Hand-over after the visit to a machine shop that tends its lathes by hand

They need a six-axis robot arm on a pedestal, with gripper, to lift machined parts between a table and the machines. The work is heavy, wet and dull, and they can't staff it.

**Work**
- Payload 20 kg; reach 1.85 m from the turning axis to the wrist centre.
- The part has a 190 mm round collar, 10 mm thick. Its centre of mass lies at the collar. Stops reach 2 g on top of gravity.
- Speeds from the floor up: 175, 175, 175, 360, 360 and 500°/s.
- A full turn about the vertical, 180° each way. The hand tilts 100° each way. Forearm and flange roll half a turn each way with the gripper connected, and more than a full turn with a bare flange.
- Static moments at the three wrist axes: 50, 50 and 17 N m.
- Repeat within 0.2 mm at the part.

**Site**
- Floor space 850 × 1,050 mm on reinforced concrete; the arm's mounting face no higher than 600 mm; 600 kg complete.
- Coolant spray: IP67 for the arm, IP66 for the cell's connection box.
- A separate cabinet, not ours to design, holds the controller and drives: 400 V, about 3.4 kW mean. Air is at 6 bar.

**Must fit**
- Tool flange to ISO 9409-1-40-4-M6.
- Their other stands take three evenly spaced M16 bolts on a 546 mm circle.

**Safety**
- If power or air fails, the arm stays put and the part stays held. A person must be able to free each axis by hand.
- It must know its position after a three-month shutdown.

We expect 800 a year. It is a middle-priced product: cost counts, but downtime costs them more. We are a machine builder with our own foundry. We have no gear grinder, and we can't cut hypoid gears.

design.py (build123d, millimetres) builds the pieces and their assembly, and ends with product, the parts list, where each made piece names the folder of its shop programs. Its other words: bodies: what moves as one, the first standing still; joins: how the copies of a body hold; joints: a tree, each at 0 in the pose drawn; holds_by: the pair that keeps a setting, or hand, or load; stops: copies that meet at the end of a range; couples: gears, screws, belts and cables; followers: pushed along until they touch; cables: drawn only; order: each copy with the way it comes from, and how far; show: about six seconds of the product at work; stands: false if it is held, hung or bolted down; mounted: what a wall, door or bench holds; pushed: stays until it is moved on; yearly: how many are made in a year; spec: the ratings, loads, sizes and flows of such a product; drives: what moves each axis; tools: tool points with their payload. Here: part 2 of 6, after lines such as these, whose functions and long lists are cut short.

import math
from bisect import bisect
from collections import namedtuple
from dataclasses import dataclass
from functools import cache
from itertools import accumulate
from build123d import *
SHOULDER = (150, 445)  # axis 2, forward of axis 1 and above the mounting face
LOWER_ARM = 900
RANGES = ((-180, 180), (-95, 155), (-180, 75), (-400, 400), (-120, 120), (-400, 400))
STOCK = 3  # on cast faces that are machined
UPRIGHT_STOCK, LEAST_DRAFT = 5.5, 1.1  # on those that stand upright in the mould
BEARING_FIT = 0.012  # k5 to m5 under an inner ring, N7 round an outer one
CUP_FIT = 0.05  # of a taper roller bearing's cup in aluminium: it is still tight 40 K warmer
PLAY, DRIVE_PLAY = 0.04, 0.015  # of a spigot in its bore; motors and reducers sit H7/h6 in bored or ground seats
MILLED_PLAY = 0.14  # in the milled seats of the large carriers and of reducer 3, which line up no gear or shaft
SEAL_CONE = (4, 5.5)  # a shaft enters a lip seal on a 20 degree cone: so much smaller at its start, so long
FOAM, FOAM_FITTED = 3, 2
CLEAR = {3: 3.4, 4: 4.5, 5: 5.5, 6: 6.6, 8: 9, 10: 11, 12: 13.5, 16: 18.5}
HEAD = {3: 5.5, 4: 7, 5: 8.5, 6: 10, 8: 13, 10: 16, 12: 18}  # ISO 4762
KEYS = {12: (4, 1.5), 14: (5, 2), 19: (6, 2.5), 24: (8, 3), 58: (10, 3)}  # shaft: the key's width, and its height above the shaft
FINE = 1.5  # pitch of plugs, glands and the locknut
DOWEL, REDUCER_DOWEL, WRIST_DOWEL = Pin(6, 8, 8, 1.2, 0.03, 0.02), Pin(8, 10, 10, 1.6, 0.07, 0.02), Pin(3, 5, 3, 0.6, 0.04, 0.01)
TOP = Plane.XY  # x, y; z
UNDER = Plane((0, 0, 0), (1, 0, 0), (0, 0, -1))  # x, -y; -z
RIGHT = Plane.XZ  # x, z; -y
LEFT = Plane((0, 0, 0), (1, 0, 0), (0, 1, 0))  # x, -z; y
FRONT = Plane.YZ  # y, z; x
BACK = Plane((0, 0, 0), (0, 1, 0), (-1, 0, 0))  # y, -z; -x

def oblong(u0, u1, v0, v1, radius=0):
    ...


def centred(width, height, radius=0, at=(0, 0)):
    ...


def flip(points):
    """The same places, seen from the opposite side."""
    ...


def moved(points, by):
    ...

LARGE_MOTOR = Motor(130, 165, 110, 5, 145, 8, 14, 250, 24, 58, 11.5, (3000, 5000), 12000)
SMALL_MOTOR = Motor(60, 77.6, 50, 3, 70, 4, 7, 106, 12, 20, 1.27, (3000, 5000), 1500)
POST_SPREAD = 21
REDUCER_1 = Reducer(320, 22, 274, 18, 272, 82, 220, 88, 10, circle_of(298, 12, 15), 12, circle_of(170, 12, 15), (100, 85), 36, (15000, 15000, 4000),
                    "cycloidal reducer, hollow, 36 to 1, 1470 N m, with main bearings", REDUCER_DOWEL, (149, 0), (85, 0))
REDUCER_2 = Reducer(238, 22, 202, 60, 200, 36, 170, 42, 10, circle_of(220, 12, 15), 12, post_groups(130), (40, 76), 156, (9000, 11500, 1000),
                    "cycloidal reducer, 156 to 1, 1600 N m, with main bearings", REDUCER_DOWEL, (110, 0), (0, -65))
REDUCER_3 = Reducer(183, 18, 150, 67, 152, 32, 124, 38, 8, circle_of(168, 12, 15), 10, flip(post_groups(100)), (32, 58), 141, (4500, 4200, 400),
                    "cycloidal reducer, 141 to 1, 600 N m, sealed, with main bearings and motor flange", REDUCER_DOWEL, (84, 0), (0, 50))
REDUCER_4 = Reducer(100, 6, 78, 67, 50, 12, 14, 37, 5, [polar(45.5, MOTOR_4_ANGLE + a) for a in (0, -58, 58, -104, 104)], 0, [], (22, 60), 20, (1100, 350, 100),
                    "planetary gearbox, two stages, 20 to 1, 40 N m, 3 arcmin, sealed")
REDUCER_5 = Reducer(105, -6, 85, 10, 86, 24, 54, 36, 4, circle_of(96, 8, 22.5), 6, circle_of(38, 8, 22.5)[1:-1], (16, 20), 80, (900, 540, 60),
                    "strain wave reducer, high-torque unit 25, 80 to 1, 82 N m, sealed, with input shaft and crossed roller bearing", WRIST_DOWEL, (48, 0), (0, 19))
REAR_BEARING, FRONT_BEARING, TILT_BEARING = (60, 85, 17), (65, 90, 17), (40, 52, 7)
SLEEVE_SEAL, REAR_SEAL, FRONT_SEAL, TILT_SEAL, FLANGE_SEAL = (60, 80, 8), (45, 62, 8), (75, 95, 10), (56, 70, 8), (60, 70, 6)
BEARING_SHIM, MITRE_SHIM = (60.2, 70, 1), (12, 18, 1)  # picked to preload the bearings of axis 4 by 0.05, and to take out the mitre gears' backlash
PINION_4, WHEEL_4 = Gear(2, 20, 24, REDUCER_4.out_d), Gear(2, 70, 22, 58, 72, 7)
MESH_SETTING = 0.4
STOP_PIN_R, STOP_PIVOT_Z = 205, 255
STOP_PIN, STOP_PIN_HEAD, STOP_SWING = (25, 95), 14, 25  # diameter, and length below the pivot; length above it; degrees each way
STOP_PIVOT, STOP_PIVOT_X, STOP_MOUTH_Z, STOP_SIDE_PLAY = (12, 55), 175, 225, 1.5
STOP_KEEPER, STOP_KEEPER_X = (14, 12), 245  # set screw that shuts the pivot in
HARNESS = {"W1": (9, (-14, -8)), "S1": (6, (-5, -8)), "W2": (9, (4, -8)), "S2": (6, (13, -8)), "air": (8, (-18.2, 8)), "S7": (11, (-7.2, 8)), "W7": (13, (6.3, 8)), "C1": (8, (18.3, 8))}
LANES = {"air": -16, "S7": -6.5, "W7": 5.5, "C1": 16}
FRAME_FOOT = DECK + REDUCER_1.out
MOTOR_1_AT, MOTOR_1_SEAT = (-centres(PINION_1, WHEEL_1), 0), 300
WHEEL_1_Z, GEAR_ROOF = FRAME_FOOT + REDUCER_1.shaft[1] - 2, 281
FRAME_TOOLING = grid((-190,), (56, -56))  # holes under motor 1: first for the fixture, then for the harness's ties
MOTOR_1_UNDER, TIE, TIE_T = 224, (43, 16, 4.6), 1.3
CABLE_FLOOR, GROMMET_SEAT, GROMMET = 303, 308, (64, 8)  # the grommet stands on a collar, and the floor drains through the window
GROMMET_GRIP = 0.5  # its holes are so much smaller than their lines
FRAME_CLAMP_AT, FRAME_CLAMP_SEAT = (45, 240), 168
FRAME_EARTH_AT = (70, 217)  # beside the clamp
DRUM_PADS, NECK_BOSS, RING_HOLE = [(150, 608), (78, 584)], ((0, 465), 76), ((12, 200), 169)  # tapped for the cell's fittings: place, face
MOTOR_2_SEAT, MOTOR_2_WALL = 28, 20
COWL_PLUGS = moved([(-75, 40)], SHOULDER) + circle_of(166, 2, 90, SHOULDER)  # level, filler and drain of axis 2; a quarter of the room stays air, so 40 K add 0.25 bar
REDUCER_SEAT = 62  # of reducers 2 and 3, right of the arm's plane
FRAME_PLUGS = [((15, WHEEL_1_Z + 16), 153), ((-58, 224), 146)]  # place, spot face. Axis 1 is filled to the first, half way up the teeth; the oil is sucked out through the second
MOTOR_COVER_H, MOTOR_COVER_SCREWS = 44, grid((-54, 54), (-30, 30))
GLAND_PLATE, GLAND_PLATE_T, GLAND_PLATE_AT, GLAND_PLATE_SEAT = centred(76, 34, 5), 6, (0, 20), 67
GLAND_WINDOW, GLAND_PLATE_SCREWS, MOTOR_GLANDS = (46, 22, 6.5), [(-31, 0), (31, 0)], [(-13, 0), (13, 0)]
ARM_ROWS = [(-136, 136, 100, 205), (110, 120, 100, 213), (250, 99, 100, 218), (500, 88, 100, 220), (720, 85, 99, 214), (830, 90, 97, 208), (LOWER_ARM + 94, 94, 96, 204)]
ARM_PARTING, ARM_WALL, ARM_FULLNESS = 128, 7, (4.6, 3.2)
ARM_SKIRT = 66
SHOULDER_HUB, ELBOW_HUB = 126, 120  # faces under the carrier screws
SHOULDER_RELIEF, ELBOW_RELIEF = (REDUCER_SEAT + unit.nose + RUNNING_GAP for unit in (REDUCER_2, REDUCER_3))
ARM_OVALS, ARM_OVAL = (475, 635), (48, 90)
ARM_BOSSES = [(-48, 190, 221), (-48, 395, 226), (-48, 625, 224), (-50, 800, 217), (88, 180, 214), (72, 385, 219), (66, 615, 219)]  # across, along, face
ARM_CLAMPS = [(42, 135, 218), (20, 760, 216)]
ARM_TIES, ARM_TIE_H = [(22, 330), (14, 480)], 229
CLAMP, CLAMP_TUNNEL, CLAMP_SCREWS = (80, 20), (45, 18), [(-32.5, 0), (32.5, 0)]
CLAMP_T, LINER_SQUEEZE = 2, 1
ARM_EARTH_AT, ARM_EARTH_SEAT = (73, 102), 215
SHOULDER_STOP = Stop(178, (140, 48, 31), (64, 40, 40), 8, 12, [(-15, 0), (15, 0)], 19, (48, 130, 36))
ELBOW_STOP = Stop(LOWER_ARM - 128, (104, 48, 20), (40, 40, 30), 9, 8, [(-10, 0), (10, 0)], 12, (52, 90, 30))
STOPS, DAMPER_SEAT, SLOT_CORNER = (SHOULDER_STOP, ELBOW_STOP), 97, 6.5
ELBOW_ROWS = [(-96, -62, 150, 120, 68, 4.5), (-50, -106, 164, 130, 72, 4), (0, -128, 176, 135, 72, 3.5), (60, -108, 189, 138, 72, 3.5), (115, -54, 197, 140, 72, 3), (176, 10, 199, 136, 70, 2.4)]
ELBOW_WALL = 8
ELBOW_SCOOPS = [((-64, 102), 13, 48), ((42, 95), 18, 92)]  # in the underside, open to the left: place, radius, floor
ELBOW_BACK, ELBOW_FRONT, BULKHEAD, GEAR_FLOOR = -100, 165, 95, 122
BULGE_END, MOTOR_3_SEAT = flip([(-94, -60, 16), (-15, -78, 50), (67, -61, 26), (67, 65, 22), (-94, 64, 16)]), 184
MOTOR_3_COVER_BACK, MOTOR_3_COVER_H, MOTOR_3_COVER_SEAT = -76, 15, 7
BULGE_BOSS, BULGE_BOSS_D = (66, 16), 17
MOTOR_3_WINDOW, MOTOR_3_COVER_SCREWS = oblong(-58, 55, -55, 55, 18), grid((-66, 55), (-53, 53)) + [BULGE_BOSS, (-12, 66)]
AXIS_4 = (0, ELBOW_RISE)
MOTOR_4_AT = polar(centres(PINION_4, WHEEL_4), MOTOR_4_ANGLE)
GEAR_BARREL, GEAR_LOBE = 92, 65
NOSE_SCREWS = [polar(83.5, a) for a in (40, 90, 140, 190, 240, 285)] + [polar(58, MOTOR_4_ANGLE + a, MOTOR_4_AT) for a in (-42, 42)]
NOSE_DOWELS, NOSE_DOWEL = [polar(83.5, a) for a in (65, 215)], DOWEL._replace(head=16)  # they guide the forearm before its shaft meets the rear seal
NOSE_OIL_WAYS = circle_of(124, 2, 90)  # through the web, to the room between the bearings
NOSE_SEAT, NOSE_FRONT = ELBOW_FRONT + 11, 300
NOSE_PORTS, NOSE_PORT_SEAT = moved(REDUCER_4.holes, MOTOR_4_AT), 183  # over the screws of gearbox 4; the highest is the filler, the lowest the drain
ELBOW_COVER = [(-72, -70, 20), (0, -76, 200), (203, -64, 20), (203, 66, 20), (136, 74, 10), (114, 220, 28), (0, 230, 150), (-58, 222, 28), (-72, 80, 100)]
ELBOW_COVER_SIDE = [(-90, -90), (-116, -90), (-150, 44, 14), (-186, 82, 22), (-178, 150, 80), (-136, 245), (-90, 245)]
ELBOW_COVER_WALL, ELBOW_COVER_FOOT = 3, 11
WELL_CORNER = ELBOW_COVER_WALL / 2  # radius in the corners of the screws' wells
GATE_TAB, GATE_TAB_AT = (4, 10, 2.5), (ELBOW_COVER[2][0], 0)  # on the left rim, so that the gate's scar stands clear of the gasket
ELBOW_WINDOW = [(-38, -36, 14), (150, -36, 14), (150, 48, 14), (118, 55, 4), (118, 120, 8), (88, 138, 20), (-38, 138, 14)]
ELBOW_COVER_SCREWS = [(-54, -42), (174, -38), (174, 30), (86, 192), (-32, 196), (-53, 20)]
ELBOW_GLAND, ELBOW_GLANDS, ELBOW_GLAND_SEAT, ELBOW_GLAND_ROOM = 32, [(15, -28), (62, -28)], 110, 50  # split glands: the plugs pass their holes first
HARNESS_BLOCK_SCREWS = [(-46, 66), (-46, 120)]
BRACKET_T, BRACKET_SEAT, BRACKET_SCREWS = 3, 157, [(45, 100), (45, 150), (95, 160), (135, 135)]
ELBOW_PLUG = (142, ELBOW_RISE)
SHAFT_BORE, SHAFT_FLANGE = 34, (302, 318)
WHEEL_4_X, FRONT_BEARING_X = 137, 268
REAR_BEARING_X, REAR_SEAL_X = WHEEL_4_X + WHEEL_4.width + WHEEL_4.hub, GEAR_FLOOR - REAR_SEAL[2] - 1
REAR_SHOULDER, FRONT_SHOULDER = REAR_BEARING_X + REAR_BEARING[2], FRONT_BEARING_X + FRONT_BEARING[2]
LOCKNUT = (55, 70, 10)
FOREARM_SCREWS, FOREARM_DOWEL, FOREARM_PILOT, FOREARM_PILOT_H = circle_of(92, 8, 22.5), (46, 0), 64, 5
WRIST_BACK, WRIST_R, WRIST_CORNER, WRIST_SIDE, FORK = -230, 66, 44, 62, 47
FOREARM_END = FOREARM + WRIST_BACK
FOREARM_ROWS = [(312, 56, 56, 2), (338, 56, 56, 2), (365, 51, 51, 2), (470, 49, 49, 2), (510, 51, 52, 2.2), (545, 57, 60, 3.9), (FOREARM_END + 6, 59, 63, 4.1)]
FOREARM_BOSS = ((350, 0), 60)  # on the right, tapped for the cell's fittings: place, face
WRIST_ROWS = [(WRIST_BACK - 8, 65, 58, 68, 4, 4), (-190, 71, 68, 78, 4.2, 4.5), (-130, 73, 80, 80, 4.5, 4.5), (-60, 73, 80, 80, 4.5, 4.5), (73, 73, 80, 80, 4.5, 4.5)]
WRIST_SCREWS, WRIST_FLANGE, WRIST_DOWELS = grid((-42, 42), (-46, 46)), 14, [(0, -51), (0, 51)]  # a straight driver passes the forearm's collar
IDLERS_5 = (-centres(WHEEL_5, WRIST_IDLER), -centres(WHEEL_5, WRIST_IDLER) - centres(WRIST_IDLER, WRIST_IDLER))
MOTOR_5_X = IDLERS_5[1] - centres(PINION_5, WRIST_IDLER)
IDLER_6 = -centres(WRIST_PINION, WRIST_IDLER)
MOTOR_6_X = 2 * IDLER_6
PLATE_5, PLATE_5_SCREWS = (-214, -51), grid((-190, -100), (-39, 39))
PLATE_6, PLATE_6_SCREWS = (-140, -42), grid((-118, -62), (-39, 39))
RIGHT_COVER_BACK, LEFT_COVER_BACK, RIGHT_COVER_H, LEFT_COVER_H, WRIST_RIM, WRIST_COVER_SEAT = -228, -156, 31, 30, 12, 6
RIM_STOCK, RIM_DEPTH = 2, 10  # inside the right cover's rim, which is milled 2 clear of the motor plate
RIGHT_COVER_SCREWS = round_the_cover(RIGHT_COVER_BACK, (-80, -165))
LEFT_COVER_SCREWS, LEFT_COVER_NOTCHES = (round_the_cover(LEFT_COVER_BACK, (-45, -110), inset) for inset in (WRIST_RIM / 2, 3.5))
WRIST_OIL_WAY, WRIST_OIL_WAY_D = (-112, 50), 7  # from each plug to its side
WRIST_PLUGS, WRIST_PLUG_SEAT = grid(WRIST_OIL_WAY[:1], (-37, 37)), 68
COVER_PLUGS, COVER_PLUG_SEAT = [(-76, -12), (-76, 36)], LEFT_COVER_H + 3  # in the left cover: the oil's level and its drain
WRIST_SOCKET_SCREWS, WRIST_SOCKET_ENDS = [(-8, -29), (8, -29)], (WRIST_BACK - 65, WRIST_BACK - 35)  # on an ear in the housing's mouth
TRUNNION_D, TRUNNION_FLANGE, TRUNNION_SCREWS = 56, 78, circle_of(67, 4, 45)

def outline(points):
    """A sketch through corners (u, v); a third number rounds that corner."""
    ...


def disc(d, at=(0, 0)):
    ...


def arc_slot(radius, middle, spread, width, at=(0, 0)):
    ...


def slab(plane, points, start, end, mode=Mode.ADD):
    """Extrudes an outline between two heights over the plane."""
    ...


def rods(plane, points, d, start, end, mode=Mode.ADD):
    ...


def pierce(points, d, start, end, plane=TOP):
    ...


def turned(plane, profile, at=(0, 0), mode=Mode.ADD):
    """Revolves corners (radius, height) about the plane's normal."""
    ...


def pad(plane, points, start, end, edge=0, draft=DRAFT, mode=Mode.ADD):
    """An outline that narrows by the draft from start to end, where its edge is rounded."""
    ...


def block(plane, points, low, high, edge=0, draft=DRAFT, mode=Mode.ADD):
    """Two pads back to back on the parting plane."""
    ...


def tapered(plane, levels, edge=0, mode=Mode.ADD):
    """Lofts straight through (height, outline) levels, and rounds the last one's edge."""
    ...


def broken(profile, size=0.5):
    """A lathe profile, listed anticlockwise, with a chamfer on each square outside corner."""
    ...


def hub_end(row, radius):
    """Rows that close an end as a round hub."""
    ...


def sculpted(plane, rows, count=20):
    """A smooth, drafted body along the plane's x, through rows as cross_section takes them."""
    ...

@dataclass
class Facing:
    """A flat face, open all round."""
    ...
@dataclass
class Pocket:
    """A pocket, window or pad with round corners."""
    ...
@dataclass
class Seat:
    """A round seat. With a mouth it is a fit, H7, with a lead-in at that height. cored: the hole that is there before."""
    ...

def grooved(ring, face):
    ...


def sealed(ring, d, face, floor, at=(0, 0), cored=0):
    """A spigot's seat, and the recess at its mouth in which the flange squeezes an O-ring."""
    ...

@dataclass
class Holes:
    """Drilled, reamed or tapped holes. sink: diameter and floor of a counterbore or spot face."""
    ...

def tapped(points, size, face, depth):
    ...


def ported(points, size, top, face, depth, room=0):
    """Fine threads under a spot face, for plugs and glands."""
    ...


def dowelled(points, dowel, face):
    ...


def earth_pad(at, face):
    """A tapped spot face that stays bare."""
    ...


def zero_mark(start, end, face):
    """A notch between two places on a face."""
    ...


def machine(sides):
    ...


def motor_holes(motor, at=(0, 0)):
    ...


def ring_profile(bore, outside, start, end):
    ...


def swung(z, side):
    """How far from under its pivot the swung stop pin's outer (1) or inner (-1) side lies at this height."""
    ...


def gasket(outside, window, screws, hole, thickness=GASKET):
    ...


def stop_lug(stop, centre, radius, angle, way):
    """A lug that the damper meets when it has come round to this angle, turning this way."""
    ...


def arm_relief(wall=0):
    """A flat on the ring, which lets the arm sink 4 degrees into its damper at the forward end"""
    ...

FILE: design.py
@cache
def frame_skin():
    with BuildPart() as skin:
        turned(TOP, [(0, 150), (169, 150), (169, 206, 6), (163, 216, 6), (156, 281, 28), (120, 291, 40), (0, 299)])  # ring over reducer 1
        block(RIGHT, oblong(-300, 300, FRAME_FOOT - UPRIGHT_STOCK, 400), -175, 175, draft=LEAST_DRAFT, mode=Mode.INTERSECT)
        arm_relief()
        block(RIGHT, [(-100, MOTOR_1_UNDER, 14), (-206, MOTOR_1_UNDER, 14), (-224, 246, 18), (-224, MOTOR_1_SEAT + 12, 13), (-85, MOTOR_1_SEAT + 12, 13)], -69, 69, 9)  # seat of motor 1
        block(RIGHT, [(-78, 240, 22), (-68, 430, 40), (60, 560, 22), (266, 356, 22), (156, 200, 22)], -66, 58, 16)  # neck
        turned(RIGHT, [(0, REDUCER_SEAT + STOCK), (147, REDUCER_SEAT + STOCK, 6), (151, 0), (148, -45, 16), (131, -60, 8), (128, -84, 5), (0, -84)], SHOULDER)  # shoulder drum
        block(RIGHT, [(140, STOP_MOUTH_Z, 10), (238, STOP_MOUTH_Z, 14), (260, 295, 30), (260, 365, 10), (140, 365, 10)], -46, 46, 8)  # housing of the stop pin
        turned(RIGHT, [(0, -MOTOR_2_SEAT - STOCK), (114, -MOTOR_2_SEAT - STOCK, 6), (118, -85), (0, -85)], SHOULDER, Mode.SUBTRACT)  # cowl round motor 2
        pad(RIGHT, centred(CLAMP[1] + 6, CLAMP[0] + 4, 6, FRAME_CLAMP_AT), 118, FRAME_CLAMP_SEAT + STOCK)
        pad(RIGHT, disc(20, FRAME_EARTH_AT), 128, FRAME_CLAMP_SEAT + STOCK)
        for x, face in DRUM_PADS:
            block(RIGHT, oblong(x - 14, x + 14, face - 40, face, 4), -14, 14, 3)
        pad(LEFT, disc(22, flip(NECK_BOSS[0])), 60, NECK_BOSS[1], 2)
        for end, way in zip(RANGES[1], (1, -1)):
            stop_lug(SHOULDER_STOP, SHOULDER, SHOULDER_STOP.along, 90 - end, way)
    return skin.part


@cache
def frame_rooms():
    """Gear room of axis 1, cable room in the neck, oil room of axis 2, pocket of the stop pin"""
    with BuildPart() as gears:
        turned(TOP, [(0, 85), (134, 100), (134, 196, 6), (152, 210, 6), (147, 271, 18), (112, GEAR_ROOF, 20), (0, GEAR_ROOF)])
        arm_relief(10)
        turned(TOP, [(0, 232), (43, 232, 4), (43, 262), (52, 272), (52, 345), (0, 352)], MOTOR_1_AT)
        for at, seat in FRAME_PLUGS:
            pierce([flip(at)], 28, seat - 14, 170, LEFT)
    with BuildPart() as cables:
        slab(RIGHT, [(-64, CABLE_FLOOR, 8), (-58, 424, 30), (55, 538), SHOULDER, (150, CABLE_FLOOR, 8)], -58, 50)
        rods(RIGHT, [SHOULDER], 282, -38, 32)
        turned(RIGHT, [(0, 70), (126, 70), (126, 32), (110, 32), (110, -14), (124, -22), (125, -38), (138, -38), (138, -90), (0, -90)], SHOULDER, Mode.SUBTRACT)
        pad(RIGHT, oblong(-52, 30, CABLE_FLOOR - 1, 384, 22), -44, -105)
        slab(RIGHT, oblong(-80, 60, 290, 385), 39, 60, Mode.SUBTRACT)  # root of the rear lug
        pierce([(0, 0)], GROMMET[0] + 10, GEAR_ROOF, GROMMET_SEAT)
    with BuildPart() as oil:
        turned(RIGHT, [(0, 100), (97, 100), (98, REDUCER_SEAT), (98, MOTOR_2_WALL - MOTOR_2_SEAT, 6), (52, MOTOR_2_WALL - MOTOR_2_SEAT), (51, -85), (0, -85)], SHOULDER)
    with BuildPart() as pocket:
        mouth, waist = STOP_MOUTH_Z - 5, STOP_PIVOT_Z - 10
        tapered(TOP, [(z, centred(STOP_PIN[0] + STOP_SIDE_PLAY, 2 * swung(min(z, waist), 1), 11, (STOP_PIN_R, 0))) for z in (mouth, waist, STOP_PIVOT_Z + STOP_PIN_HEAD + 8)])
    return [gears.part, cables.part, oil.part, pocket.part]


FRAME_CUTS = [
    (UNDER, [Facing((342, 342), -FRAME_FOOT + 7, -FRAME_FOOT), *sealed("Case 1", REDUCER_1.body_d, -FRAME_FOOT, -FRAME_FOOT - 44, cored=264), tapped(REDUCER_1.holes, 10, -FRAME_FOOT, 22),
             Seat(GROMMET[0], -GEAR_ROOF + 1, -GROMMET_SEAT - 2), Seat(SLEEVE_SEAL[1], -GEAR_ROOF, -GEAR_ROOF - SLEEVE_SEAL[2], cored=GROMMET[0], mouth=-GEAR_ROOF),
             dowelled([REDUCER_1.pin], REDUCER_DOWEL, -FRAME_FOOT), zero_mark((161, 0), (173, 0), -FRAME_FOOT)]),
    (RIGHT, [Seat(300, REDUCER_SEAT + STOCK + 0.5, REDUCER_SEAT, SHOULDER, 190), *sealed("Case 2", REDUCER_2.body_d, REDUCER_SEAT, REDUCER_SEAT - REDUCER_2.back - 1, SHOULDER, 192), tapped(moved(REDUCER_2.holes, SHOULDER), 10, REDUCER_SEAT, 22),
             Pocket((CLAMP[1] + 16, CLAMP[0] + 14), FRAME_CLAMP_SEAT + STOCK + 0.5, FRAME_CLAMP_SEAT, FRAME_CLAMP_AT), tapped(moved([(v, u) for u, v in CLAMP_SCREWS], FRAME_CLAMP_AT), 6, FRAME_CLAMP_SEAT, 16),
             dowelled(moved([REDUCER_2.pin], SHOULDER), REDUCER_DOWEL, REDUCER_SEAT), zero_mark(*moved([(126, 0), (152, 0)], SHOULDER), REDUCER_SEAT), earth_pad(FRAME_EARTH_AT, FRAME_CLAMP_SEAT)]),
    (LEFT, [Seat(190, MOTOR_2_SEAT + STOCK + 0.5, MOTOR_2_SEAT, flip(SHOULDER), 98), *sealed("Motor", LARGE_MOTOR.spigot, MOTOR_2_SEAT, MOTOR_2_SEAT - MOTOR_2_WALL - 1, flip(SHOULDER), 98),
            tapped(motor_holes(LARGE_MOTOR, flip(SHOULDER)), 8, MOTOR_2_SEAT, 13), Holes(flip(COWL_PLUGS), 12, MOTOR_2_SEAT, MOTOR_2_SEAT - MOTOR_2_WALL - 3, "tap", pitch=FINE),
            *[ported([flip(at)], 12, seat + 12, seat, 19) for at, seat in FRAME_PLUGS], *[tapped([flip(at)], 8, face, 10) for at, face in (NECK_BOSS, RING_HOLE)]]),
    (TOP, [Pocket((152, 160), MOTOR_1_SEAT + 13, MOTOR_1_SEAT, (MOTOR_1_AT[0] - 3, 0)), *sealed("Motor", LARGE_MOTOR.spigot, MOTOR_1_SEAT, MOTOR_1_SEAT - 6, MOTOR_1_AT, 100), tapped(motor_holes(LARGE_MOTOR, MOTOR_1_AT), 8, MOTOR_1_SEAT, 13)]),
]
FRAME_TOOLING_HOLES = [Holes(FRAME_TOOLING, CLEAR[12], MOTOR_1_SEAT + 12, MOTOR_1_SEAT - 6, point=118), Holes(FRAME_TOOLING, CLEAR[6], MOTOR_1_SEAT - 6, MOTOR_1_UNDER - 2)]
STOP_PIVOT_HOLES = [Holes([(0, STOP_PIVOT_Z)], d, STOP_KEEPER_X + 5, floor, kind, point=118)
                    for d, floor, kind in ((STOP_KEEPER[0], STOP_PIVOT_X + STOP_PIVOT[1], "tap"), (STOP_PIVOT[0], STOP_PIVOT_X, "ream"))]
DRUM_THREADS = [Holes([(x, 0)], 8, face, face - 12, "tap", point=118) for x, face in DRUM_PADS]


def make_frame():
    with BuildPart() as frame:
        add(frame_skin())
        add(frame_rooms(), mode=Mode.SUBTRACT)
        machine(FRAME_CUTS + [(TOP, FRAME_TOOLING_HOLES + DRUM_THREADS), (FRONT, STOP_PIVOT_HOLES)])
    return frame.part


STOP_PIN_PROFILE = broken([(0, -STOP_PIN[1]), (STOP_PIN[0] / 2, -STOP_PIN[1]), (STOP_PIN[0] / 2, STOP_PIN_HEAD), (0, STOP_PIN_HEAD)], 1.5)
STOP_PIN_EYE = Holes([(0, 0)], STOP_PIVOT[0] + 0.1, STOP_PIN[0] / 2, -STOP_PIN[0] / 2 - 1)


def make_stop_pin():
    """The drive's peak torque puts 20 kN on it and bends it to 580 MPa; it is changed after a crash."""
    with BuildPart() as pin:
        turned(TOP, STOP_PIN_PROFILE)
        machine([(FRONT, [STOP_PIN_EYE])])
    return pin.part


def make_harness_grommet():
    """Shuts the top of the sleeve and carries the harness. Each line is laid in through a slit, and the taper presses slits and holes shut."""
    # The slits are cut with a knife after moulding, from each hole along y to the nearer rim; they have no width and are not drawn
    r, depth = GROMMET[0] / 2, GROMMET[1]
    with BuildPart() as grommet:
        turned(TOP, [(0, -3), (r + 3, -3), (r + 3, 0), (r + 0.8, 0), (r + 0.3, depth - 1), (r - 1, depth), (0, depth)])
        for d, (x, y) in HARNESS.values():
            pierce([(x, -y)], d - GROMMET_GRIP, -3, depth)
    return grommet.part


def octagon(side, corner, radius):
    a, b = side / 2, side / 2 - corner
    return [(u, v, radius) for u, v in ((a, -b), (a, b), (b, a), (-b, a), (-a, b), (-a, -b), (-b, -a), (b, -a))]


MOTOR_COVER_OUTLINE, MOTOR_COVER_ROOM = octagon(LARGE_MOTOR.side + 2, 17, 8), centred(94, 112, 40)  # the corners leave 6 of land beside the motor's grooves


@cache
def motor_cover_skin():
    with BuildPart() as skin:
        pad(TOP, MOTOR_COVER_OUTLINE, -2, MOTOR_COVER_H, 4)
        pad(TOP, oblong(-41, 41, -GLAND_PLATE_SEAT - STOCK, -58, 3), -2, MOTOR_COVER_H - 5)  # cable entry
    return skin.part


def motor_cover_room():
    with BuildPart() as room:
        pad(TOP, MOTOR_COVER_ROOM, -2, MOTOR_COVER_H - 5, 4, 2)
    return room.part


MOTOR_COVER_CUTS = [(UNDER, [Facing((136, 142), 4, 0)]),
                    (TOP, [Holes(MOTOR_COVER_SCREWS, CLEAR[5], MOTOR_COVER_H, -0.5, sink=(10, MOTOR_COVER_H - 5))]),
                    (RIGHT, [Facing((84, 46), GLAND_PLATE_SEAT + STOCK + 0.5, GLAND_PLATE_SEAT, GLAND_PLATE_AT), Pocket(GLAND_WINDOW[:2], GLAND_PLATE_SEAT + 0.5, 50, GLAND_PLATE_AT, GLAND_WINDOW[2]),
                             tapped(moved(GLAND_PLATE_SCREWS, GLAND_PLATE_AT), 4, GLAND_PLATE_SEAT, 11)])]


def make_motor_cover():
    with BuildPart() as cover:
        add(motor_cover_skin())
        add(motor_cover_room(), mode=Mode.SUBTRACT)
        machine(MOTOR_COVER_CUTS)
    return cover.part


def make_gland_plate():
    with BuildPart() as plate:
        slab(TOP, GLAND_PLATE, 0, GLAND_PLATE_T)
        pierce(GLAND_PLATE_SCREWS, CLEAR[4], 0, GLAND_PLATE_T)
        pierce(MOTOR_GLANDS, 16, 0, GLAND_PLATE_T)
    return plate.part


def make_gland_gasket():
    return gasket(GLAND_PLATE, centred(*GLAND_WINDOW), GLAND_PLATE_SCREWS, CLEAR[4])


# ================================================================ lower arm
ARM_PLANE = Plane((0, 0, 0), (0, 0, 1), (0, -1, 0))
ELBOW_AT = (0, LOWER_ARM)


def arm_body(wall=0):
    rows = [(s, wall - half, half - wall, inner + wall, outer - wall, *ARM_FULLNESS, ARM_PARTING) for s, half, inner, outer in ARM_ROWS]
    first, last = (rows[0][0] + wall, *rows[0][1:]), (rows[-1][0] - wall, *rows[-1][1:])
    sculpted(ARM_PLANE, hub_end(first, first[2]) + rows[1:-1] + hub_end(last, -last[2])[::-1], 56)


@cache
def lower_arm_skin():
    with BuildPart() as pads:
        turned(RIGHT, [(0, ARM_SKIRT), (129, ARM_SKIRT, 2), (131, ARM_PARTING - 2), (0, ARM_PARTING - 2)])  # skirt over reducer 2
        turned(RIGHT, [(0, ELBOW_RELIEF - STOCK), (80, ELBOW_RELIEF - STOCK, 2), (82, ARM_PARTING - 2), (0, ARM_PARTING - 2)], ELBOW_AT)
        for x, s, face in ARM_BOSSES:
            turned(RIGHT, [(0, face - 40), (15, face - 40), (11.5, face, 2), (0, face)], (x, s))
        for x, s, face in ARM_CLAMPS:
            tapered(RIGHT, [(face - 30, centred(CLAMP[0] + 4, CLAMP[1] + 8, 8, (x, s))), (face + STOCK, centred(CLAMP[0], CLAMP[1] + 4, 6, (x, s)))])
        tapered(RIGHT, [(ARM_EARTH_SEAT - 22, centred(22, 22, 8, ARM_EARTH_AT)), (ARM_EARTH_SEAT + STOCK, centred(17, 17, 6, ARM_EARTH_AT))])
        pad(RIGHT, [(-104, 60, 6), (104, 60, 6), (89, 218, 10), (-89, 218, 10)], ARM_PARTING - 2, DAMPER_SEAT + 1, 3)  # collar round the shoulder's damper
        for stop in STOPS:
            length, width, _ = stop.rubber
            tapered(RIGHT, [(DAMPER_SEAT - STOCK, centred(length + 2, width + 2, 4, (0, stop.along))), (112, centred(length + 6, width + 6, 6, (0, stop.along)))])
    with BuildPart() as skin:
        arm_body()
        add(pads.part)
        turned(RIGHT, [(0, ARM_SKIRT - 1), (123, ARM_SKIRT - 1), (122, SHOULDER_RELIEF - STOCK, 2), (0, SHOULDER_RELIEF - STOCK)], mode=Mode.SUBTRACT)
        pad(RIGHT, arc_slot(50, 90, 100, 38, ELBOW_AT), 210, ARM_PARTING + 2, 3, 3, Mode.SUBTRACT)  # horseshoe recess
    return skin.part


@cache
def lower_arm_room():
    with BuildPart() as room:
        arm_body(ARM_WALL)
        slab(RIGHT, oblong(-150, 150, LOWER_ARM - 32, LOWER_ARM + 150), 50, 250, Mode.SUBTRACT)
        rods(RIGHT, [(0, 0)], 184, 90, SHOULDER_HUB + STOCK, Mode.SUBTRACT)  # hub walls
        rods(RIGHT, [ELBOW_AT], 140, 90, ELBOW_HUB + 2, Mode.SUBTRACT)
        for stop in STOPS:  # bosses behind the dampers, and a rib from the shoulder's to both side walls
            slab(RIGHT, centred(stop.core[0] + 20, stop.core[1] + 24, 10, (0, stop.along)), 90, DAMPER_SEAT + stop.sunk + 8, Mode.SUBTRACT)
            rods(RIGHT, moved(stop.screws, (0, stop.along)), 2 * stop.screw + 4, 90, DAMPER_SEAT + stop.sunk + 2.5 * stop.screw + 4, Mode.SUBTRACT)
        slab(RIGHT, centred(260, 14, 0, (0, SHOULDER_STOP.along)), 90, 150, Mode.SUBTRACT)
        pad(RIGHT, arc_slot(65, 270, 60 + POST_SPREAD, 34), 140, 235)  # crescent and ovals over the carrier screws
        pad(RIGHT, arc_slot(65, 90, POST_SPREAD, 36), 140, 240)
        pad(RIGHT, arc_slot(50, 270, POST_SPREAD, 30, ELBOW_AT), 135, 235)
        with Locations(*[(0, 0, s) for s in ARM_OVALS]):
            pad(RIGHT, centred(*ARM_OVAL, 23), 118, 70)
    return room.part


def damper_seat(stop):
    """A flat for the rubber, the slot whose ends take the core's thrust, and the threads in its floor."""
    at, floor = (0, -stop.along), -DAMPER_SEAT - stop.sunk
    return [Pocket((stop.rubber[0] + 14, stop.rubber[1] + 14), -DAMPER_SEAT + STOCK + 0.5, -DAMPER_SEAT, at),
            Pocket((stop.core[0] + 0.1, stop.core[1] + 2 * SLOT_CORNER), -DAMPER_SEAT + 0.5, floor, at, SLOT_CORNER), tapped(moved(stop.screws, at), stop.screw, floor, 2 * stop.screw)]


def carrier_seat(unit, d, relief, at=(0, 0)):
    """The relief that turns over the reducer's case, seal and screws, and the carrier's pilot in it."""
    return [Seat(d, STOCK + 0.5 - relief, -relief, at), Seat(unit.out_d + MILLED_PLAY, -relief, -REDUCER_SEAT - unit.out, at, mouth=-relief)]


LOWER_ARM_CUTS = [
    (LEFT, [*carrier_seat(REDUCER_2, REDUCER_2.flange_d, SHOULDER_RELIEF), *carrier_seat(REDUCER_3, 166, ELBOW_RELIEF, flip(ELBOW_AT)),
            dowelled([flip(REDUCER_2.out_pin)], REDUCER_DOWEL, -REDUCER_SEAT - REDUCER_2.out), dowelled(flip(moved([REDUCER_3.out_pin], ELBOW_AT)), REDUCER_DOWEL, -REDUCER_SEAT - REDUCER_3.out),
            zero_mark((120, 0), (132, 0), -ARM_SKIRT), zero_mark((0, -LOWER_ARM - 70), (0, -LOWER_ARM - 84), -ELBOW_RELIEF), *damper_seat(SHOULDER_STOP), *damper_seat(ELBOW_STOP)]),
    (RIGHT, [Holes(REDUCER_2.out_holes, CLEAR[12], SHOULDER_HUB + STOCK, 102, sink=(20, SHOULDER_HUB)), Holes(moved(REDUCER_3.out_holes, ELBOW_AT), 12, ARM_PARTING + 2, 98, sink=(17, ELBOW_HUB)),
             *[Pocket((CLAMP[0] + 12, CLAMP[1] + 16), face + 9, face, (x, s)) for x, s, face in ARM_CLAMPS],
             *[tapped(moved(CLAMP_SCREWS, (x, s)), 6, face, 16) for x, s, face in ARM_CLAMPS],
             *[tapped([(x, s)], 8, face, 26) for x, s, face in ARM_BOSSES], earth_pad(ARM_EARTH_AT, ARM_EARTH_SEAT), Holes(ARM_TIES, CLEAR[6], ARM_TIE_H - 8, ARM_TIE_H - 21)]),
]
# Recesses for the heads of the fixture's screws, behind the middle hole of each group
ARM_TOOLING = [Holes(flip(holes.points[1::3]), 20, -90, 13 - holes.sink[1], point=118) for holes in LOWER_ARM_CUTS[1][1][:2]]


def make_lower_arm():
    with BuildPart() as arm:
        add(lower_arm_skin())
        add(lower_arm_room(), mode=Mode.SUBTRACT)
        machine(LOWER_ARM_CUTS + [(LEFT, ARM_TOOLING)])
    return arm.part


def strap_side(skin):
    """Corners along the inside (skin 0) or the outside of the cable clamp's right half."""
    a, h = CLAMP_TUNNEL[0] / 2 + skin, CLAMP_TUNNEL[1] + skin
    return [(CLAMP[0] / 2, skin), (a, skin, 2 * CLAMP_T - skin), (a, h, CLAMP_T + skin)]


def make_cable_clamp():
    inside, outside = (strap_side(skin) + [(-p[0], *p[1:]) for p in strap_side(skin)[::-1]] for skin in (0, CLAMP_T))
    with BuildPart() as clamp:
        slab(RIGHT, outside + inside[::-1], -CLAMP[1] / 2, CLAMP[1] / 2)
        pierce(CLAMP_SCREWS, CLEAR[6], 0, CLAMP_T)
    return clamp.part


def make_clamp_liner():
    """A rubber sleeve, open at one side, that the clamp squeezes onto the cables."""
    width, height = CLAMP_TUNNEL
    with BuildPart() as liner:
        slab(TOP, centred(width, height + LINER_SQUEEZE, 3), 0, CLAMP[1])
        for name, lane in LANES.items():
            pierce([(lane, 0)], HARNESS[name][0], 0, CLAMP[1])
        slab(TOP, oblong(LANES["air"], width, -1.5, 1.5), 0, CLAMP[1], Mode.SUBTRACT)
    return liner.part


def stop_core(stop):
    with BuildPart() as core:
        slab(TOP, centred(*stop.core[:2]), -stop.sunk, stop.core[2] - stop.sunk)
    return core.part


def stop_block_cuts(stop):
    return [(TOP, [Holes(stop.screws, CLEAR[stop.screw], stop.core[2] - stop.sunk, -stop.sunk - 0.5, sink=(HEAD[stop.screw] + 1, stop.floor))])]


def make_stop_block(stop):
    with BuildPart() as core:
        add(stop_core(stop))
        machine(stop_block_cuts(stop))
    return core.part


def damper_form(stop):
    with BuildPart() as form:
        pad(TOP, centred(*stop.rubber[:2], 4), 0, stop.rubber[2], 1.5)
    return form.part


def make_damper(stop):
    """90 Shore A. The shoulder's bears the drive's peak torque at 18 MPa; a run-out at full speed crushes it with about 100 kN, and it is then changed.

    The elbow's bears it at 15 MPa, and has 30 cm3 of rubber ahead of its core for the 160 J of a run-out with the full load.
    """
    with BuildPart() as damper:
        add(damper_form(stop))
        add(stop_core(stop), mode=Mode.SUBTRACT)
    return damper.part


# ================================================================ elbow
MOTOR_4 = moved([MOTOR_4_AT], AXIS_4)[0]


def elbow_body(wall=0):
    sculpted(RIGHT, [(x, low + 1.3 * wall, high - wall, wall - left, right - wall, n, n, 0) for x, low, high, left, right, n in ELBOW_ROWS])


def elbow_scoops(wall=0):
    for at, r, floor in ELBOW_SCOOPS:
        turned(LEFT, [(0, floor - wall), (r + wall, floor - wall, r + wall - 3), (r + wall + 3, 160), (0, 160)], at, Mode.SUBTRACT)

@cache
def elbow_skin():
    with BuildPart() as rim:  # flange under the cover
        slab(FRONT, ELBOW_COVER, ELBOW_BACK - 10, ELBOW_BACK + 26)
        block(RIGHT, oblong(ELBOW_BACK - UPRIGHT_STOCK, ELBOW_BACK + 22, -200, 300), -210, 210, draft=LEAST_DRAFT, mode=Mode.INTERSECT)
    with BuildPart() as skin:
        elbow_body()
        elbow_scoops()
        turned(FRONT, [(0, 50), (60, 50), (GEAR_BARREL, 112, 20), (GEAR_BARREL, ELBOW_FRONT + 10), (0, ELBOW_FRONT + 10)], AXIS_4)
        turned(FRONT, [(0, 0), (30, 0), (56, 45, 20), (GEAR_LOBE, 105, 20), (GEAR_LOBE, ELBOW_FRONT + 10), (0, ELBOW_FRONT + 10)], MOTOR_4)
        for end, way in zip(RANGES[2], (-1, 1)):
            stop_lug(ELBOW_STOP, (0, 0), LOWER_ARM - ELBOW_STOP.along, end - 90, way)
        block(RIGHT, oblong(-120, ELBOW_FRONT + UPRIGHT_STOCK, -200, 300), -160, 160, draft=LEAST_DRAFT, mode=Mode.INTERSECT)
        tapered(LEFT, [(2, flip([(-94, -58, 16), (-15, -118, 60), (80, -66, 36), (80, 72, 26), (-94, 72, 16)])), (MOTOR_3_SEAT + STOCK, BULGE_END)])  # bulge over motor 3
        pad(LEFT, disc(BULGE_BOSS_D + 3.5, BULGE_BOSS), 120, MOTOR_3_SEAT + STOCK)
        add(rim.part)
        turned(RIGHT, [(0, 2), (99.5, 2), (97.5, 90, 2), (0, 90)])  # boss round reducer 3
        block(RIGHT, [(108, 190), (122, 244, 16), (156, 244, 16), (160, 190)], -10, 10, 3)  # lifting eye
        for x, z in BRACKET_SCREWS:
            turned(LEFT, [(0, 20), (16, 20), (12, BRACKET_SEAT), (0, BRACKET_SEAT)], (x, -z))
        pad(LEFT, flip(oblong(ELBOW_BACK + 4, 60, 40, 137, 16)), 60, 126, 12)  # over the way out of motor 4
        block(RIGHT, oblong(-77, -60, -106, -58, 4), -4, 56, 2)  # rib under the tail
    return skin.part


@cache
def elbow_room():
    """Room for motors 3 and 4 and the harness"""
    with BuildPart() as room:
        elbow_body(ELBOW_WALL)
        elbow_scoops(ELBOW_WALL)
        slab(RIGHT, outline(oblong(ELBOW_BACK + 16, BULKHEAD, -200, 300)) + outline(oblong(0, 142, 4, 30, 8)), -200, 200, Mode.INTERSECT)
        slab(LEFT, oblong(-80, 55, -55, 55, 18), 20, MOTOR_3_SEAT - 15)
        pad(LEFT, MOTOR_3_WINDOW, MOTOR_3_SEAT - 15, MOTOR_3_SEAT + 30)
        turned(FRONT, [(0, 10), (25, 10), (46, 48), (46, BULKHEAD), (0, BULKHEAD)], MOTOR_4)
        slab(FRONT, centred(SMALL_MOTOR.side + 4, SMALL_MOTOR.side + 4, 8, MOTOR_4), ELBOW_BACK + 20, 50)
        turned(RIGHT, [(0, 38), (96, 38), (101, 58), (101, 100), (0, 100)], mode=Mode.SUBTRACT)
        turned(RIGHT, [(0, 30), (72, 30), (72, REDUCER_SEAT + STOCK), (90, REDUCER_SEAT + STOCK), (88.5, 120), (0, 120)])
        slab(FRONT, ELBOW_WINDOW, ELBOW_BACK - 20, ELBOW_BACK + 31)
    return room.part


@cache
def gear_room():
    """Oil room for the gears of axis 4"""
    with BuildPart() as room:
        for at, r in ((AXIS_4, 71), (MOTOR_4, 47)):
            turned(FRONT, [(0, GEAR_FLOOR + STOCK), (r, GEAR_FLOOR + STOCK, 5), (r, ELBOW_FRONT + 20), (0, ELBOW_FRONT + 20)], at)
    return room.part


ELBOW_CUTS = [
    (RIGHT, [Seat(REDUCER_3.flange_d + 3, 91, REDUCER_SEAT, cored=140), *sealed("Case 3", REDUCER_3.body_d + MILLED_PLAY, REDUCER_SEAT, 28, cored=140), tapped(REDUCER_3.holes, 8, REDUCER_SEAT, 16),
             Holes([(139, 226)], 16, 11, -11), ported([ELBOW_PLUG], 12, GEAR_BARREL + 1, GEAR_BARREL - 2, 19),
             dowelled([REDUCER_3.pin], REDUCER_DOWEL, REDUCER_SEAT), zero_mark((0, 89), (0, 101), 90)]),
    (FRONT, [Facing((260, 230), ELBOW_FRONT + 7, ELBOW_FRONT, (30, 100)), Seat(150, ELBOW_FRONT + 0.5, GEAR_FLOOR, AXIS_4), Seat(REDUCER_4.flange_d + 2, ELBOW_FRONT + 0.5, GEAR_FLOOR, MOTOR_4),
             Seat(REAR_SEAL[0] + 3, GEAR_FLOOR + 0.5, BULKHEAD - 1, AXIS_4), Seat(REAR_SEAL[1], GEAR_FLOOR, REAR_SEAL_X, AXIS_4, REAR_SEAL[0] + 3, GEAR_FLOOR),
             *sealed("Case 4", REDUCER_4.body_d + 2 * MESH_SETTING, GEAR_FLOOR, BULKHEAD - 1, MOTOR_4),
             tapped(moved(NOSE_SCREWS, AXIS_4), 6, ELBOW_FRONT, 16), Holes(moved(NOSE_DOWELS, AXIS_4), NOSE_DOWEL.d, ELBOW_FRONT, ELBOW_FRONT - NOSE_DOWEL.head - 1, "ream"),
             ported(ELBOW_GLANDS, ELBOW_GLAND, ELBOW_FRONT, ELBOW_GLAND_SEAT, ELBOW_GLAND_SEAT - BULKHEAD + 4, ELBOW_GLAND_ROOM)]),
    (BACK, [Facing((290, 312), -ELBOW_BACK + 6, -ELBOW_BACK, (61, -77)), tapped(flip(ELBOW_COVER_SCREWS + HARNESS_BLOCK_SCREWS), 5, -ELBOW_BACK, 11)]),
    (LEFT, [Pocket((160, 172), MOTOR_3_SEAT + STOCK + 0.5, MOTOR_3_SEAT, (MOTOR_3_COVER_BACK + 77, 8)), tapped(MOTOR_3_COVER_SCREWS, 5, MOTOR_3_SEAT, 10)]),
]
ELBOW_JIG_CUTS = [(LEFT, [tapped(flip(BRACKET_SCREWS), 8, BRACKET_SEAT, 15)]), (FRONT, [tapped(moved(REDUCER_4.holes, MOTOR_4), REDUCER_4.screw, GEAR_FLOOR, 12)])]


def make_elbow_housing():
    with BuildPart() as housing:
        add(elbow_skin())
        add([elbow_room(), gear_room()], mode=Mode.SUBTRACT)
        machine(ELBOW_CUTS + ELBOW_JIG_CUTS)
    return housing.part


MOTOR_3_COVER = [(MOTOR_3_COVER_BACK, 64, 4), *BULGE_END[1:3], *moved([(1, 8), (8, 8, 6), (8, -8, 6), (1, -8)], BULGE_BOSS), BULGE_END[3], (MOTOR_3_COVER_BACK, -64, 4)]


@cache
def motor_3_cover_skin():
    with BuildPart() as skin:
        pad(TOP, BULGE_END, -2, MOTOR_3_COVER_H, 10)
        pad(TOP, oblong(MOTOR_3_COVER_BACK, 100, -100, 100), -2, MOTOR_3_COVER_H + 1, mode=Mode.INTERSECT)
        pad(TOP, disc(BULGE_BOSS_D, BULGE_BOSS), -2, MOTOR_3_COVER_H - 3, 2)
    return skin.part


def motor_3_cover_room():
    with BuildPart() as room:
        pad(TOP, MOTOR_3_WINDOW, -2, MOTOR_3_COVER_H - 5, 4, 2)
    return room.part


MOTOR_3_COVER_CUTS = [(UNDER, [Facing((156, 166), 2.5, 0)]), (TOP, [Holes(MOTOR_3_COVER_SCREWS, CLEAR[5], MOTOR_3_COVER_H, -0.5, sink=(10, MOTOR_3_COVER_SEAT))])]


def make_motor_3_cover():
    with BuildPart() as cover:
        add(motor_3_cover_skin())
        add(motor_3_cover_room(), mode=Mode.SUBTRACT)
        machine(MOTOR_3_COVER_CUTS)
    return cover.part


def make_motor_3_gasket():
    return gasket(MOTOR_3_COVER, MOTOR_3_WINDOW, MOTOR_3_COVER_SCREWS, CLEAR[5])


@cache
def elbow_cover_form(wall):
    """The cover's outside (wall 0) or its inside, with the wells for its screws."""
    with BuildSketch() as rim:
        add(outline(ELBOW_COVER))
        if wall:
            offset(amount=-wall)
    with BuildSketch() as side:
        add(outline(ELBOW_COVER_SIDE))
        if wall:
            offset(amount=-wall)
    with BuildPart() as form:
        pad(FRONT, rim.sketch, ELBOW_BACK, ELBOW_BACK - 95, draft=3)
        slab(RIGHT, side.sketch, -250, 150, Mode.INTERSECT)
        crown = [f for f in form.faces() if abs(f.normal_at().Y) < 1e-4 and f.normal_at().X < -0.2]
        edges = [e for f in crown for e in f.edges()]
        fillet([e for e in edges if edges.count(e) == 1], 6 - wall)
        floor = ELBOW_BACK - ELBOW_COVER_WALL + 2 * wall
        with BuildPart(mode=Mode.PRIVATE) as wells:
            for at in ELBOW_COVER_SCREWS:
                turned(FRONT, [(0, floor), (6.5 + wall, floor, WELL_CORNER), (9 + wall, floor - 95), (0, floor - 95)], at)
        add(wells.part, mode=Mode.SUBTRACT)
        mouths = [e for e in form.edges(Select.LAST) if all(shell.distance_to(e @ 0.3) < 1e-3 for shell in (Compound(crown), Compound(wells.faces())))]
        fillet(mouths, WELL_CORNER + ELBOW_COVER_WALL - wall)
    return form.part


def make_elbow_cover():
    with BuildPart() as cover:
        add(elbow_cover_form(0))
        pad(FRONT, centred(*GATE_TAB[:2], 1, GATE_TAB_AT), ELBOW_BACK, ELBOW_BACK - GATE_TAB[2], draft=3)
        add(elbow_cover_form(ELBOW_COVER_WALL), mode=Mode.SUBTRACT)
        rods(FRONT, ELBOW_COVER_SCREWS, ELBOW_COVER_FOOT, ELBOW_BACK, ELBOW_BACK + FOAM_FITTED)  # feet, which set the gasket's squeeze
        pierce(ELBOW_COVER_SCREWS, CLEAR[5], ELBOW_BACK - ELBOW_COVER_WALL, ELBOW_BACK + FOAM_FITTED, FRONT)
    return cover.part


ELBOW_GASKET_WINDOW = ELBOW_WINDOW[:-1] + [(-57, 138, 5), (-57, 50, 5), (-38, 50, 5)]  # round the harness block
ELBOW_GASKET_HOLE = ELBOW_COVER_FOOT + 0.5


def make_elbow_gasket():
    return gasket(ELBOW_COVER, ELBOW_GASKET_WINDOW, ELBOW_COVER_SCREWS, ELBOW_GASKET_HOLE, FOAM)


@cache
def nose_skin():
    back = ELBOW_FRONT - STOCK
    with BuildPart() as skin:
        turned(FRONT, [(0, back), (GEAR_BARREL + 1, back), (GEAR_BARREL, 179, 2), (84.5, 181, 2), (84, 200, 20), (62, 266, 50), (59, NOSE_FRONT + STOCK), (0, NOSE_FRONT + STOCK)])
        turned(FRONT, [(0, back), (GEAR_LOBE + 1, back), (GEAR_LOBE, 180, 6), (30, 194, 20), (0, 195)], MOTOR_4_AT)
    return skin.part


@cache
def nose_room():
    with BuildPart() as room:
        turned(FRONT, [(0, 135), (35, 135), (36, ELBOW_FRONT - STOCK), (36, 190), (51, 190, 3), (53, 178, 4), (72, 178, 4), (72, 190, 10), (48, 260, 4), (38, 260), (38, NOSE_FRONT), (37, 330), (0, 330)])
    return room.part


REAR_WAIST, FRONT_WAIST, FRONT_SEAL_X = REAR_BEARING[1] - 8, FRONT_BEARING[1] - 8, NOSE_FRONT - FRONT_SEAL[2]
NOSE_CUTS = [
    (BACK, [Facing((250, 200), -ELBOW_FRONT + 7, -ELBOW_FRONT, (30, 0)), Seat(REAR_WAIST, 0.5 - ELBOW_FRONT, -191, cored=70),
            Seat(REAR_BEARING[1] - CUP_FIT, -ELBOW_FRONT, -REAR_SHOULDER, cored=REAR_WAIST, mouth=-ELBOW_FRONT), Holes(NOSE_OIL_WAYS, 8, -ELBOW_FRONT, -179),
            dowelled(flip(NOSE_DOWELS), NOSE_DOWEL, -ELBOW_FRONT)]),
    (FRONT, [Facing((122, 122), NOSE_FRONT + STOCK + 0.5, NOSE_FRONT), Seat(FRONT_WAIST, NOSE_FRONT + 0.5, 259, cored=74), Seat(FRONT_SEAL[1], NOSE_FRONT, FRONT_SEAL_X, cored=FRONT_WAIST, mouth=NOSE_FRONT),
             Seat(FRONT_BEARING[1] - CUP_FIT, FRONT_SEAL_X, FRONT_BEARING_X, cored=FRONT_WAIST, mouth=FRONT_SEAL_X),
             zero_mark((51, 0), (63, 0), NOSE_FRONT), ported(NOSE_PORTS, 12, 218, NOSE_PORT_SEAT, NOSE_PORT_SEAT - ELBOW_FRONT - 2),
             Holes(NOSE_SCREWS, CLEAR[6], 222, ELBOW_FRONT - 0.5, sink=(11, NOSE_SEAT))]),
]


def make_nose():
    with BuildPart() as nose:
        add(nose_skin())
        add(nose_room(), mode=Mode.SUBTRACT)
        machine(NOSE_CUTS)
    return nose.part


def stepped(bore, steps, edge=0.5):
    """The profile of a shaft from its (diameter, start, end) steps; one without an end starts a cone."""
    return broken([(bore / 2, steps[0][1]), *[(d / 2, z) for d, *ends in steps for z in ends], (bore / 2, steps[-1][2])], edge)


def seal_track(d, start, end):
    return [(d - SEAL_CONE[0], start), (d, start + SEAL_CONE[1], end)]


LOCKNUT_THREAD = (GEAR_FLOOR + 2, WHEEL_4_X + 1)
HOLLOW_SHAFT_PROFILE = stepped(SHAFT_BORE, [
    *seal_track(REAR_SEAL[0], REAR_SEAL_X - 5, LOCKNUT_THREAD[0]), (LOCKNUT[0], *LOCKNUT_THREAD), (WHEEL_4.bore, LOCKNUT_THREAD[1], REAR_BEARING_X + 1),
    (REAR_BEARING[0] + BEARING_FIT, REAR_BEARING_X + 1, FRONT_BEARING_X + 1), (FRONT_BEARING[0] + BEARING_FIT, FRONT_BEARING_X + 1, FRONT_SHOULDER), *seal_track(FRONT_SEAL[0], FRONT_SHOULDER, SHAFT_FLANGE[0]),
    (112, *SHAFT_FLANGE), (FOREARM_PILOT - PLAY, SHAFT_FLANGE[1], SHAFT_FLANGE[1] + FOREARM_PILOT_H)])
THREAD_RELIEF = (52.6, 3)  # diameter, width
SHAFT_KEY, CROSS_KEY = (10, 8, 20), (4, 4, 8)  # DIN 6885 A: width, height, length
SHAFT_KEY_AT = WHEEL_4_X + 12
SHAFT_SCREW_SEAT = SHAFT_FLANGE[0] + 8.5


def keyseat(shaft, key, at, run_out=0):
    return Pocket((key[0], key[2] + abs(run_out)), shaft / 2 + 0.5, shaft / 2 + KEYS[shaft][1] - key[1], (0, at + run_out / 2), key[0] / 2 - 0.1)


HOLLOW_SHAFT_CUTS = [(UNDER, [Holes(FOREARM_SCREWS, CLEAR[8], -SHAFT_FLANGE[0], -SHAFT_FLANGE[1] - 0.5, sink=(15, -SHAFT_SCREW_SEAT)),
                              Holes([FOREARM_DOWEL], DOWEL.d, -SHAFT_FLANGE[0], -SHAFT_FLANGE[1] - 0.5, "ream")]),
                     (FRONT, [keyseat(WHEEL_4.bore, SHAFT_KEY, SHAFT_KEY_AT), zero_mark((0, SHAFT_FLANGE[0] - 3), (0, SHAFT_FLANGE[0] + 9), 56)])]


def make_hollow_shaft():
    with BuildPart() as shaft:
        turned(TOP, HOLLOW_SHAFT_PROFILE)
        turned(TOP, oblong(THREAD_RELIEF[0] / 2, LOCKNUT[0] / 2, LOCKNUT_THREAD[1] - THREAD_RELIEF[1], LOCKNUT_THREAD[1]), mode=Mode.SUBTRACT)
        machine(HOLLOW_SHAFT_CUTS)
    return shaft.part


SHAFT_SPACER_PROFILE = ring_profile(*BEARING_SHIM[:2], REAR_SHOULDER + BEARING_SHIM[2], FRONT_BEARING_X)  # the locknut clamps wheel, rear cone, shim, spacer and front cone


def make_shaft_spacer():
    with BuildPart() as spacer:
        turned(TOP, SHAFT_SPACER_PROFILE)
    return spacer.part


# ================================================================ forearm and wrist
@cache
def forearm_skin():
    with BuildPart() as skin:
        sculpted(TOP, [(x, -w, w, -h, h, n, n, 0) for x, w, h, n in FOREARM_ROWS])
        block(TOP, oblong(SHAFT_FLANGE[1] - 4, FOREARM_END + 4, -100, 100), -80, 80, mode=Mode.INTERSECT)
        at, face = FOREARM_BOSS
        block(TOP, oblong(at[0] - 11, at[0] + 11, -face, -40, 4), -11, 11, 3)
    return skin.part


@cache
def forearm_room():
    with BuildPart() as room:
        turned(FRONT, [(0, 274), (29, 280), (29, 344, 4), (44, 364, 10), (42, 465), (38, 490), (38, FOREARM_END + 40), (0, FOREARM_END + 48)])
    return room.part


WRIST_NOTCHES = [Pocket((60, 30), 62, 37, (FOREARM_END - WRIST_FLANGE - 30, v), 4.5) for v in (-46, 46)]
FOREARM_CUTS = [
    (FRONT, [Facing((128, 136), FOREARM_END + 7, FOREARM_END), Holes(WRIST_SCREWS, CLEAR[8], FOREARM_END, FOREARM_END - WRIST_FLANGE - 1), Holes(WRIST_DOWELS, 6, FOREARM_END, FOREARM_END - 8, "ream"), grooved("Wrist", FOREARM_END)]),
    (BACK, [Facing((116, 116), -SHAFT_FLANGE[1] + 4.5, -SHAFT_FLANGE[1]), *sealed("Forearm", FOREARM_PILOT, -SHAFT_FLANGE[1], -SHAFT_FLANGE[1] - FOREARM_PILOT_H - 1, cored=56), tapped(FOREARM_SCREWS, 8, -SHAFT_FLANGE[1], 16),
            dowelled([FOREARM_DOWEL], DOWEL, -SHAFT_FLANGE[1])]),
    (TOP, WRIST_NOTCHES), (UNDER, WRIST_NOTCHES),
]
FOREARM_THREAD = Holes([FOREARM_BOSS[0]], 8, FOREARM_BOSS[1], FOREARM_BOSS[1] - 12, "tap", point=118)


def make_forearm():
    with BuildPart() as forearm:
        add(forearm_skin())
        add(forearm_room(), mode=Mode.SUBTRACT)
        machine(FOREARM_CUTS + [(RIGHT, [FOREARM_THREAD])])
    return forearm.part


def cheek_corners(back, inset=0):
    """The wrist's side outline: round about axis 5, square with round corners at the back."""
    r = WRIST_R - inset
    return [(r, -r, r - 1), (r, r, r - 1), (back + inset, r, WRIST_CORNER - inset), (back + inset, -r, WRIST_CORNER - inset)]


@cache
def wrist_skin():
    rows = [(x, -half, half, -left, right, full_right, full_left, 0) for x, half, left, right, full_left, full_right in WRIST_ROWS]
    with BuildPart() as skin:
        sculpted(RIGHT, rows[:-1] + hub_end(rows[-1], rows[-1][1])[::-1], 30)
        block(RIGHT, oblong(WRIST_BACK - 5, 100, -100, 100), -WRIST_SIDE - STOCK, WRIST_SIDE + STOCK, mode=Mode.INTERSECT)
    return skin.part


@cache
def wrist_rooms():
    """The fork, and the motor room behind it."""
    with BuildPart() as fork:
        slab(RIGHT, [(90, -90), (90, 90), (-105, 90), (-53, 0, 20), (-105, -90)], -FORK, FORK)
    with BuildPart() as motors:
        slab(RIGHT, [(-65, 0, 10), (-73, 22, 10), (-94, 57, 6), (-165, 57, 20), (-216, 42, 6), (-216, -42, 6), (-165, -57, 20), (-94, -57, 6), (-73, -22, 10)], -50, 50)
        for at in WRIST_SCREWS:
            slab(FRONT, centred(26, 24, 6, at), WRIST_BACK, WRIST_BACK + 28, Mode.SUBTRACT)
        turned(FRONT, [(0, WRIST_BACK - 68), (38, WRIST_BACK - 60), (38, -210), (0, -210)])
        slab(FRONT, oblong(-16, 16, -46, -23, 4), WRIST_BACK - 4, -216, Mode.SUBTRACT)  # ear for the socket
        for x, y in WRIST_PLUGS:
            slab(TOP, centred(48, 34, 10, (x + 12, math.copysign(42, y))), 39, 60, Mode.SUBTRACT)
        pierce([(x, 0) for x in IDLERS_5], 14, 46, 52, RIGHT)  # bosses that keep the idlers' threads blind
    return [fork.part, motors.part]


def wrist_side(motor_x, ring, bore, screws, idlers, oil_way):
    return [Facing((310, 146), WRIST_SIDE + STOCK + 0.5, WRIST_SIDE, (-83, 0)), *sealed(ring, bore, WRIST_SIDE, FORK - 1), Pocket((SMALL_MOTOR.side + 2,) * 2, WRIST_SIDE + 0.5, 49, (motor_x, 0), 7),
            tapped(screws, 4, WRIST_SIDE, 8), tapped([(x, 0) for x in idlers], 5, WRIST_SIDE, 10.3), Holes([oil_way], WRIST_OIL_WAY_D, WRIST_SIDE, WRIST_PLUGS[1][1])]


WRIST_CUTS = [
    (RIGHT, [*wrist_side(MOTOR_5_X, "Case 5", REDUCER_5.nose_d, REDUCER_5.holes + PLATE_5_SCREWS + RIGHT_COVER_SCREWS, IDLERS_5, WRIST_OIL_WAY), dowelled([REDUCER_5.pin], WRIST_DOWEL, WRIST_SIDE)]),
    (LEFT, wrist_side(MOTOR_6_X, "Trunnion", TRUNNION_D, TRUNNION_SCREWS + PLATE_6_SCREWS + LEFT_COVER_SCREWS, [IDLER_6], flip(WRIST_OIL_WAY))),
    (BACK, [Facing((134, 146), -WRIST_BACK + 7, -WRIST_BACK), tapped(WRIST_SCREWS, 8, -WRIST_BACK, 19), Holes(WRIST_DOWELS, 6, -WRIST_BACK, -WRIST_BACK - 9, "ream"), tapped(flip(WRIST_SOCKET_SCREWS), 4, -WRIST_BACK, 9.5)]),
    (TOP, [ported(WRIST_PLUGS, 12, 74, WRIST_PLUG_SEAT, 19), zero_mark((0, FORK - 3), (0, FORK + 9), 69.5)]),
]


def make_wrist_housing():
    with BuildPart() as housing:
        add(wrist_skin())
        add(wrist_rooms(), mode=Mode.SUBTRACT)
        machine(WRIST_CUTS)
    return housing.part


@cache
def right_cover_skin():
    back = RIGHT_COVER_BACK
    with BuildPart() as skin:
        tapered(TOP, [(-2, cheek_corners(back)), (8, cheek_corners(back, 0.4)), (RIGHT_COVER_H, cheek_corners(back, 20))], 5)
        turned(TOP, [(0, 20), (35, 20), (33, RIGHT_COVER_H + 4, 2), (0, RIGHT_COVER_H + 4)])  # cap over axis 5
    return skin.part


def right_cover_room():
    with BuildPart() as room:
        tapered(TOP, [(h, cheek_corners(RIGHT_COVER_BACK, inset)) for h, inset in ((-2, WRIST_RIM + RIM_STOCK), (16, WRIST_RIM + RIM_STOCK + 0.6), (RIGHT_COVER_H - 5, 22))], 3)
    return room.part


@cache
def left_cover_skin():
    with BuildPart() as skin:
        pad(TOP, cheek_corners(LEFT_COVER_BACK), -2, LEFT_COVER_H, 16)
        for at in COVER_PLUGS:
            pad(TOP, disc(27, at), LEFT_COVER_H - 4, COVER_PLUG_SEAT + 2, 1.5)
    return skin.part


def left_cover_room():
    with BuildPart() as room:
        pad(TOP, cheek_corners(LEFT_COVER_BACK, WRIST_RIM), -2, LEFT_COVER_H - 5, 6, 2)
    return room.part


def rim_face(back):
    return Facing((WRIST_R - back + 4, 2 * WRIST_R + 4), 2.5, 0, ((WRIST_R + back) / 2, 0))


def inside_rim(start, end, corner):
    return Pocket((end - start, 2 * (WRIST_R - WRIST_RIM)), 0.5, -RIM_DEPTH, ((start + end) / 2, 0), corner - WRIST_RIM)
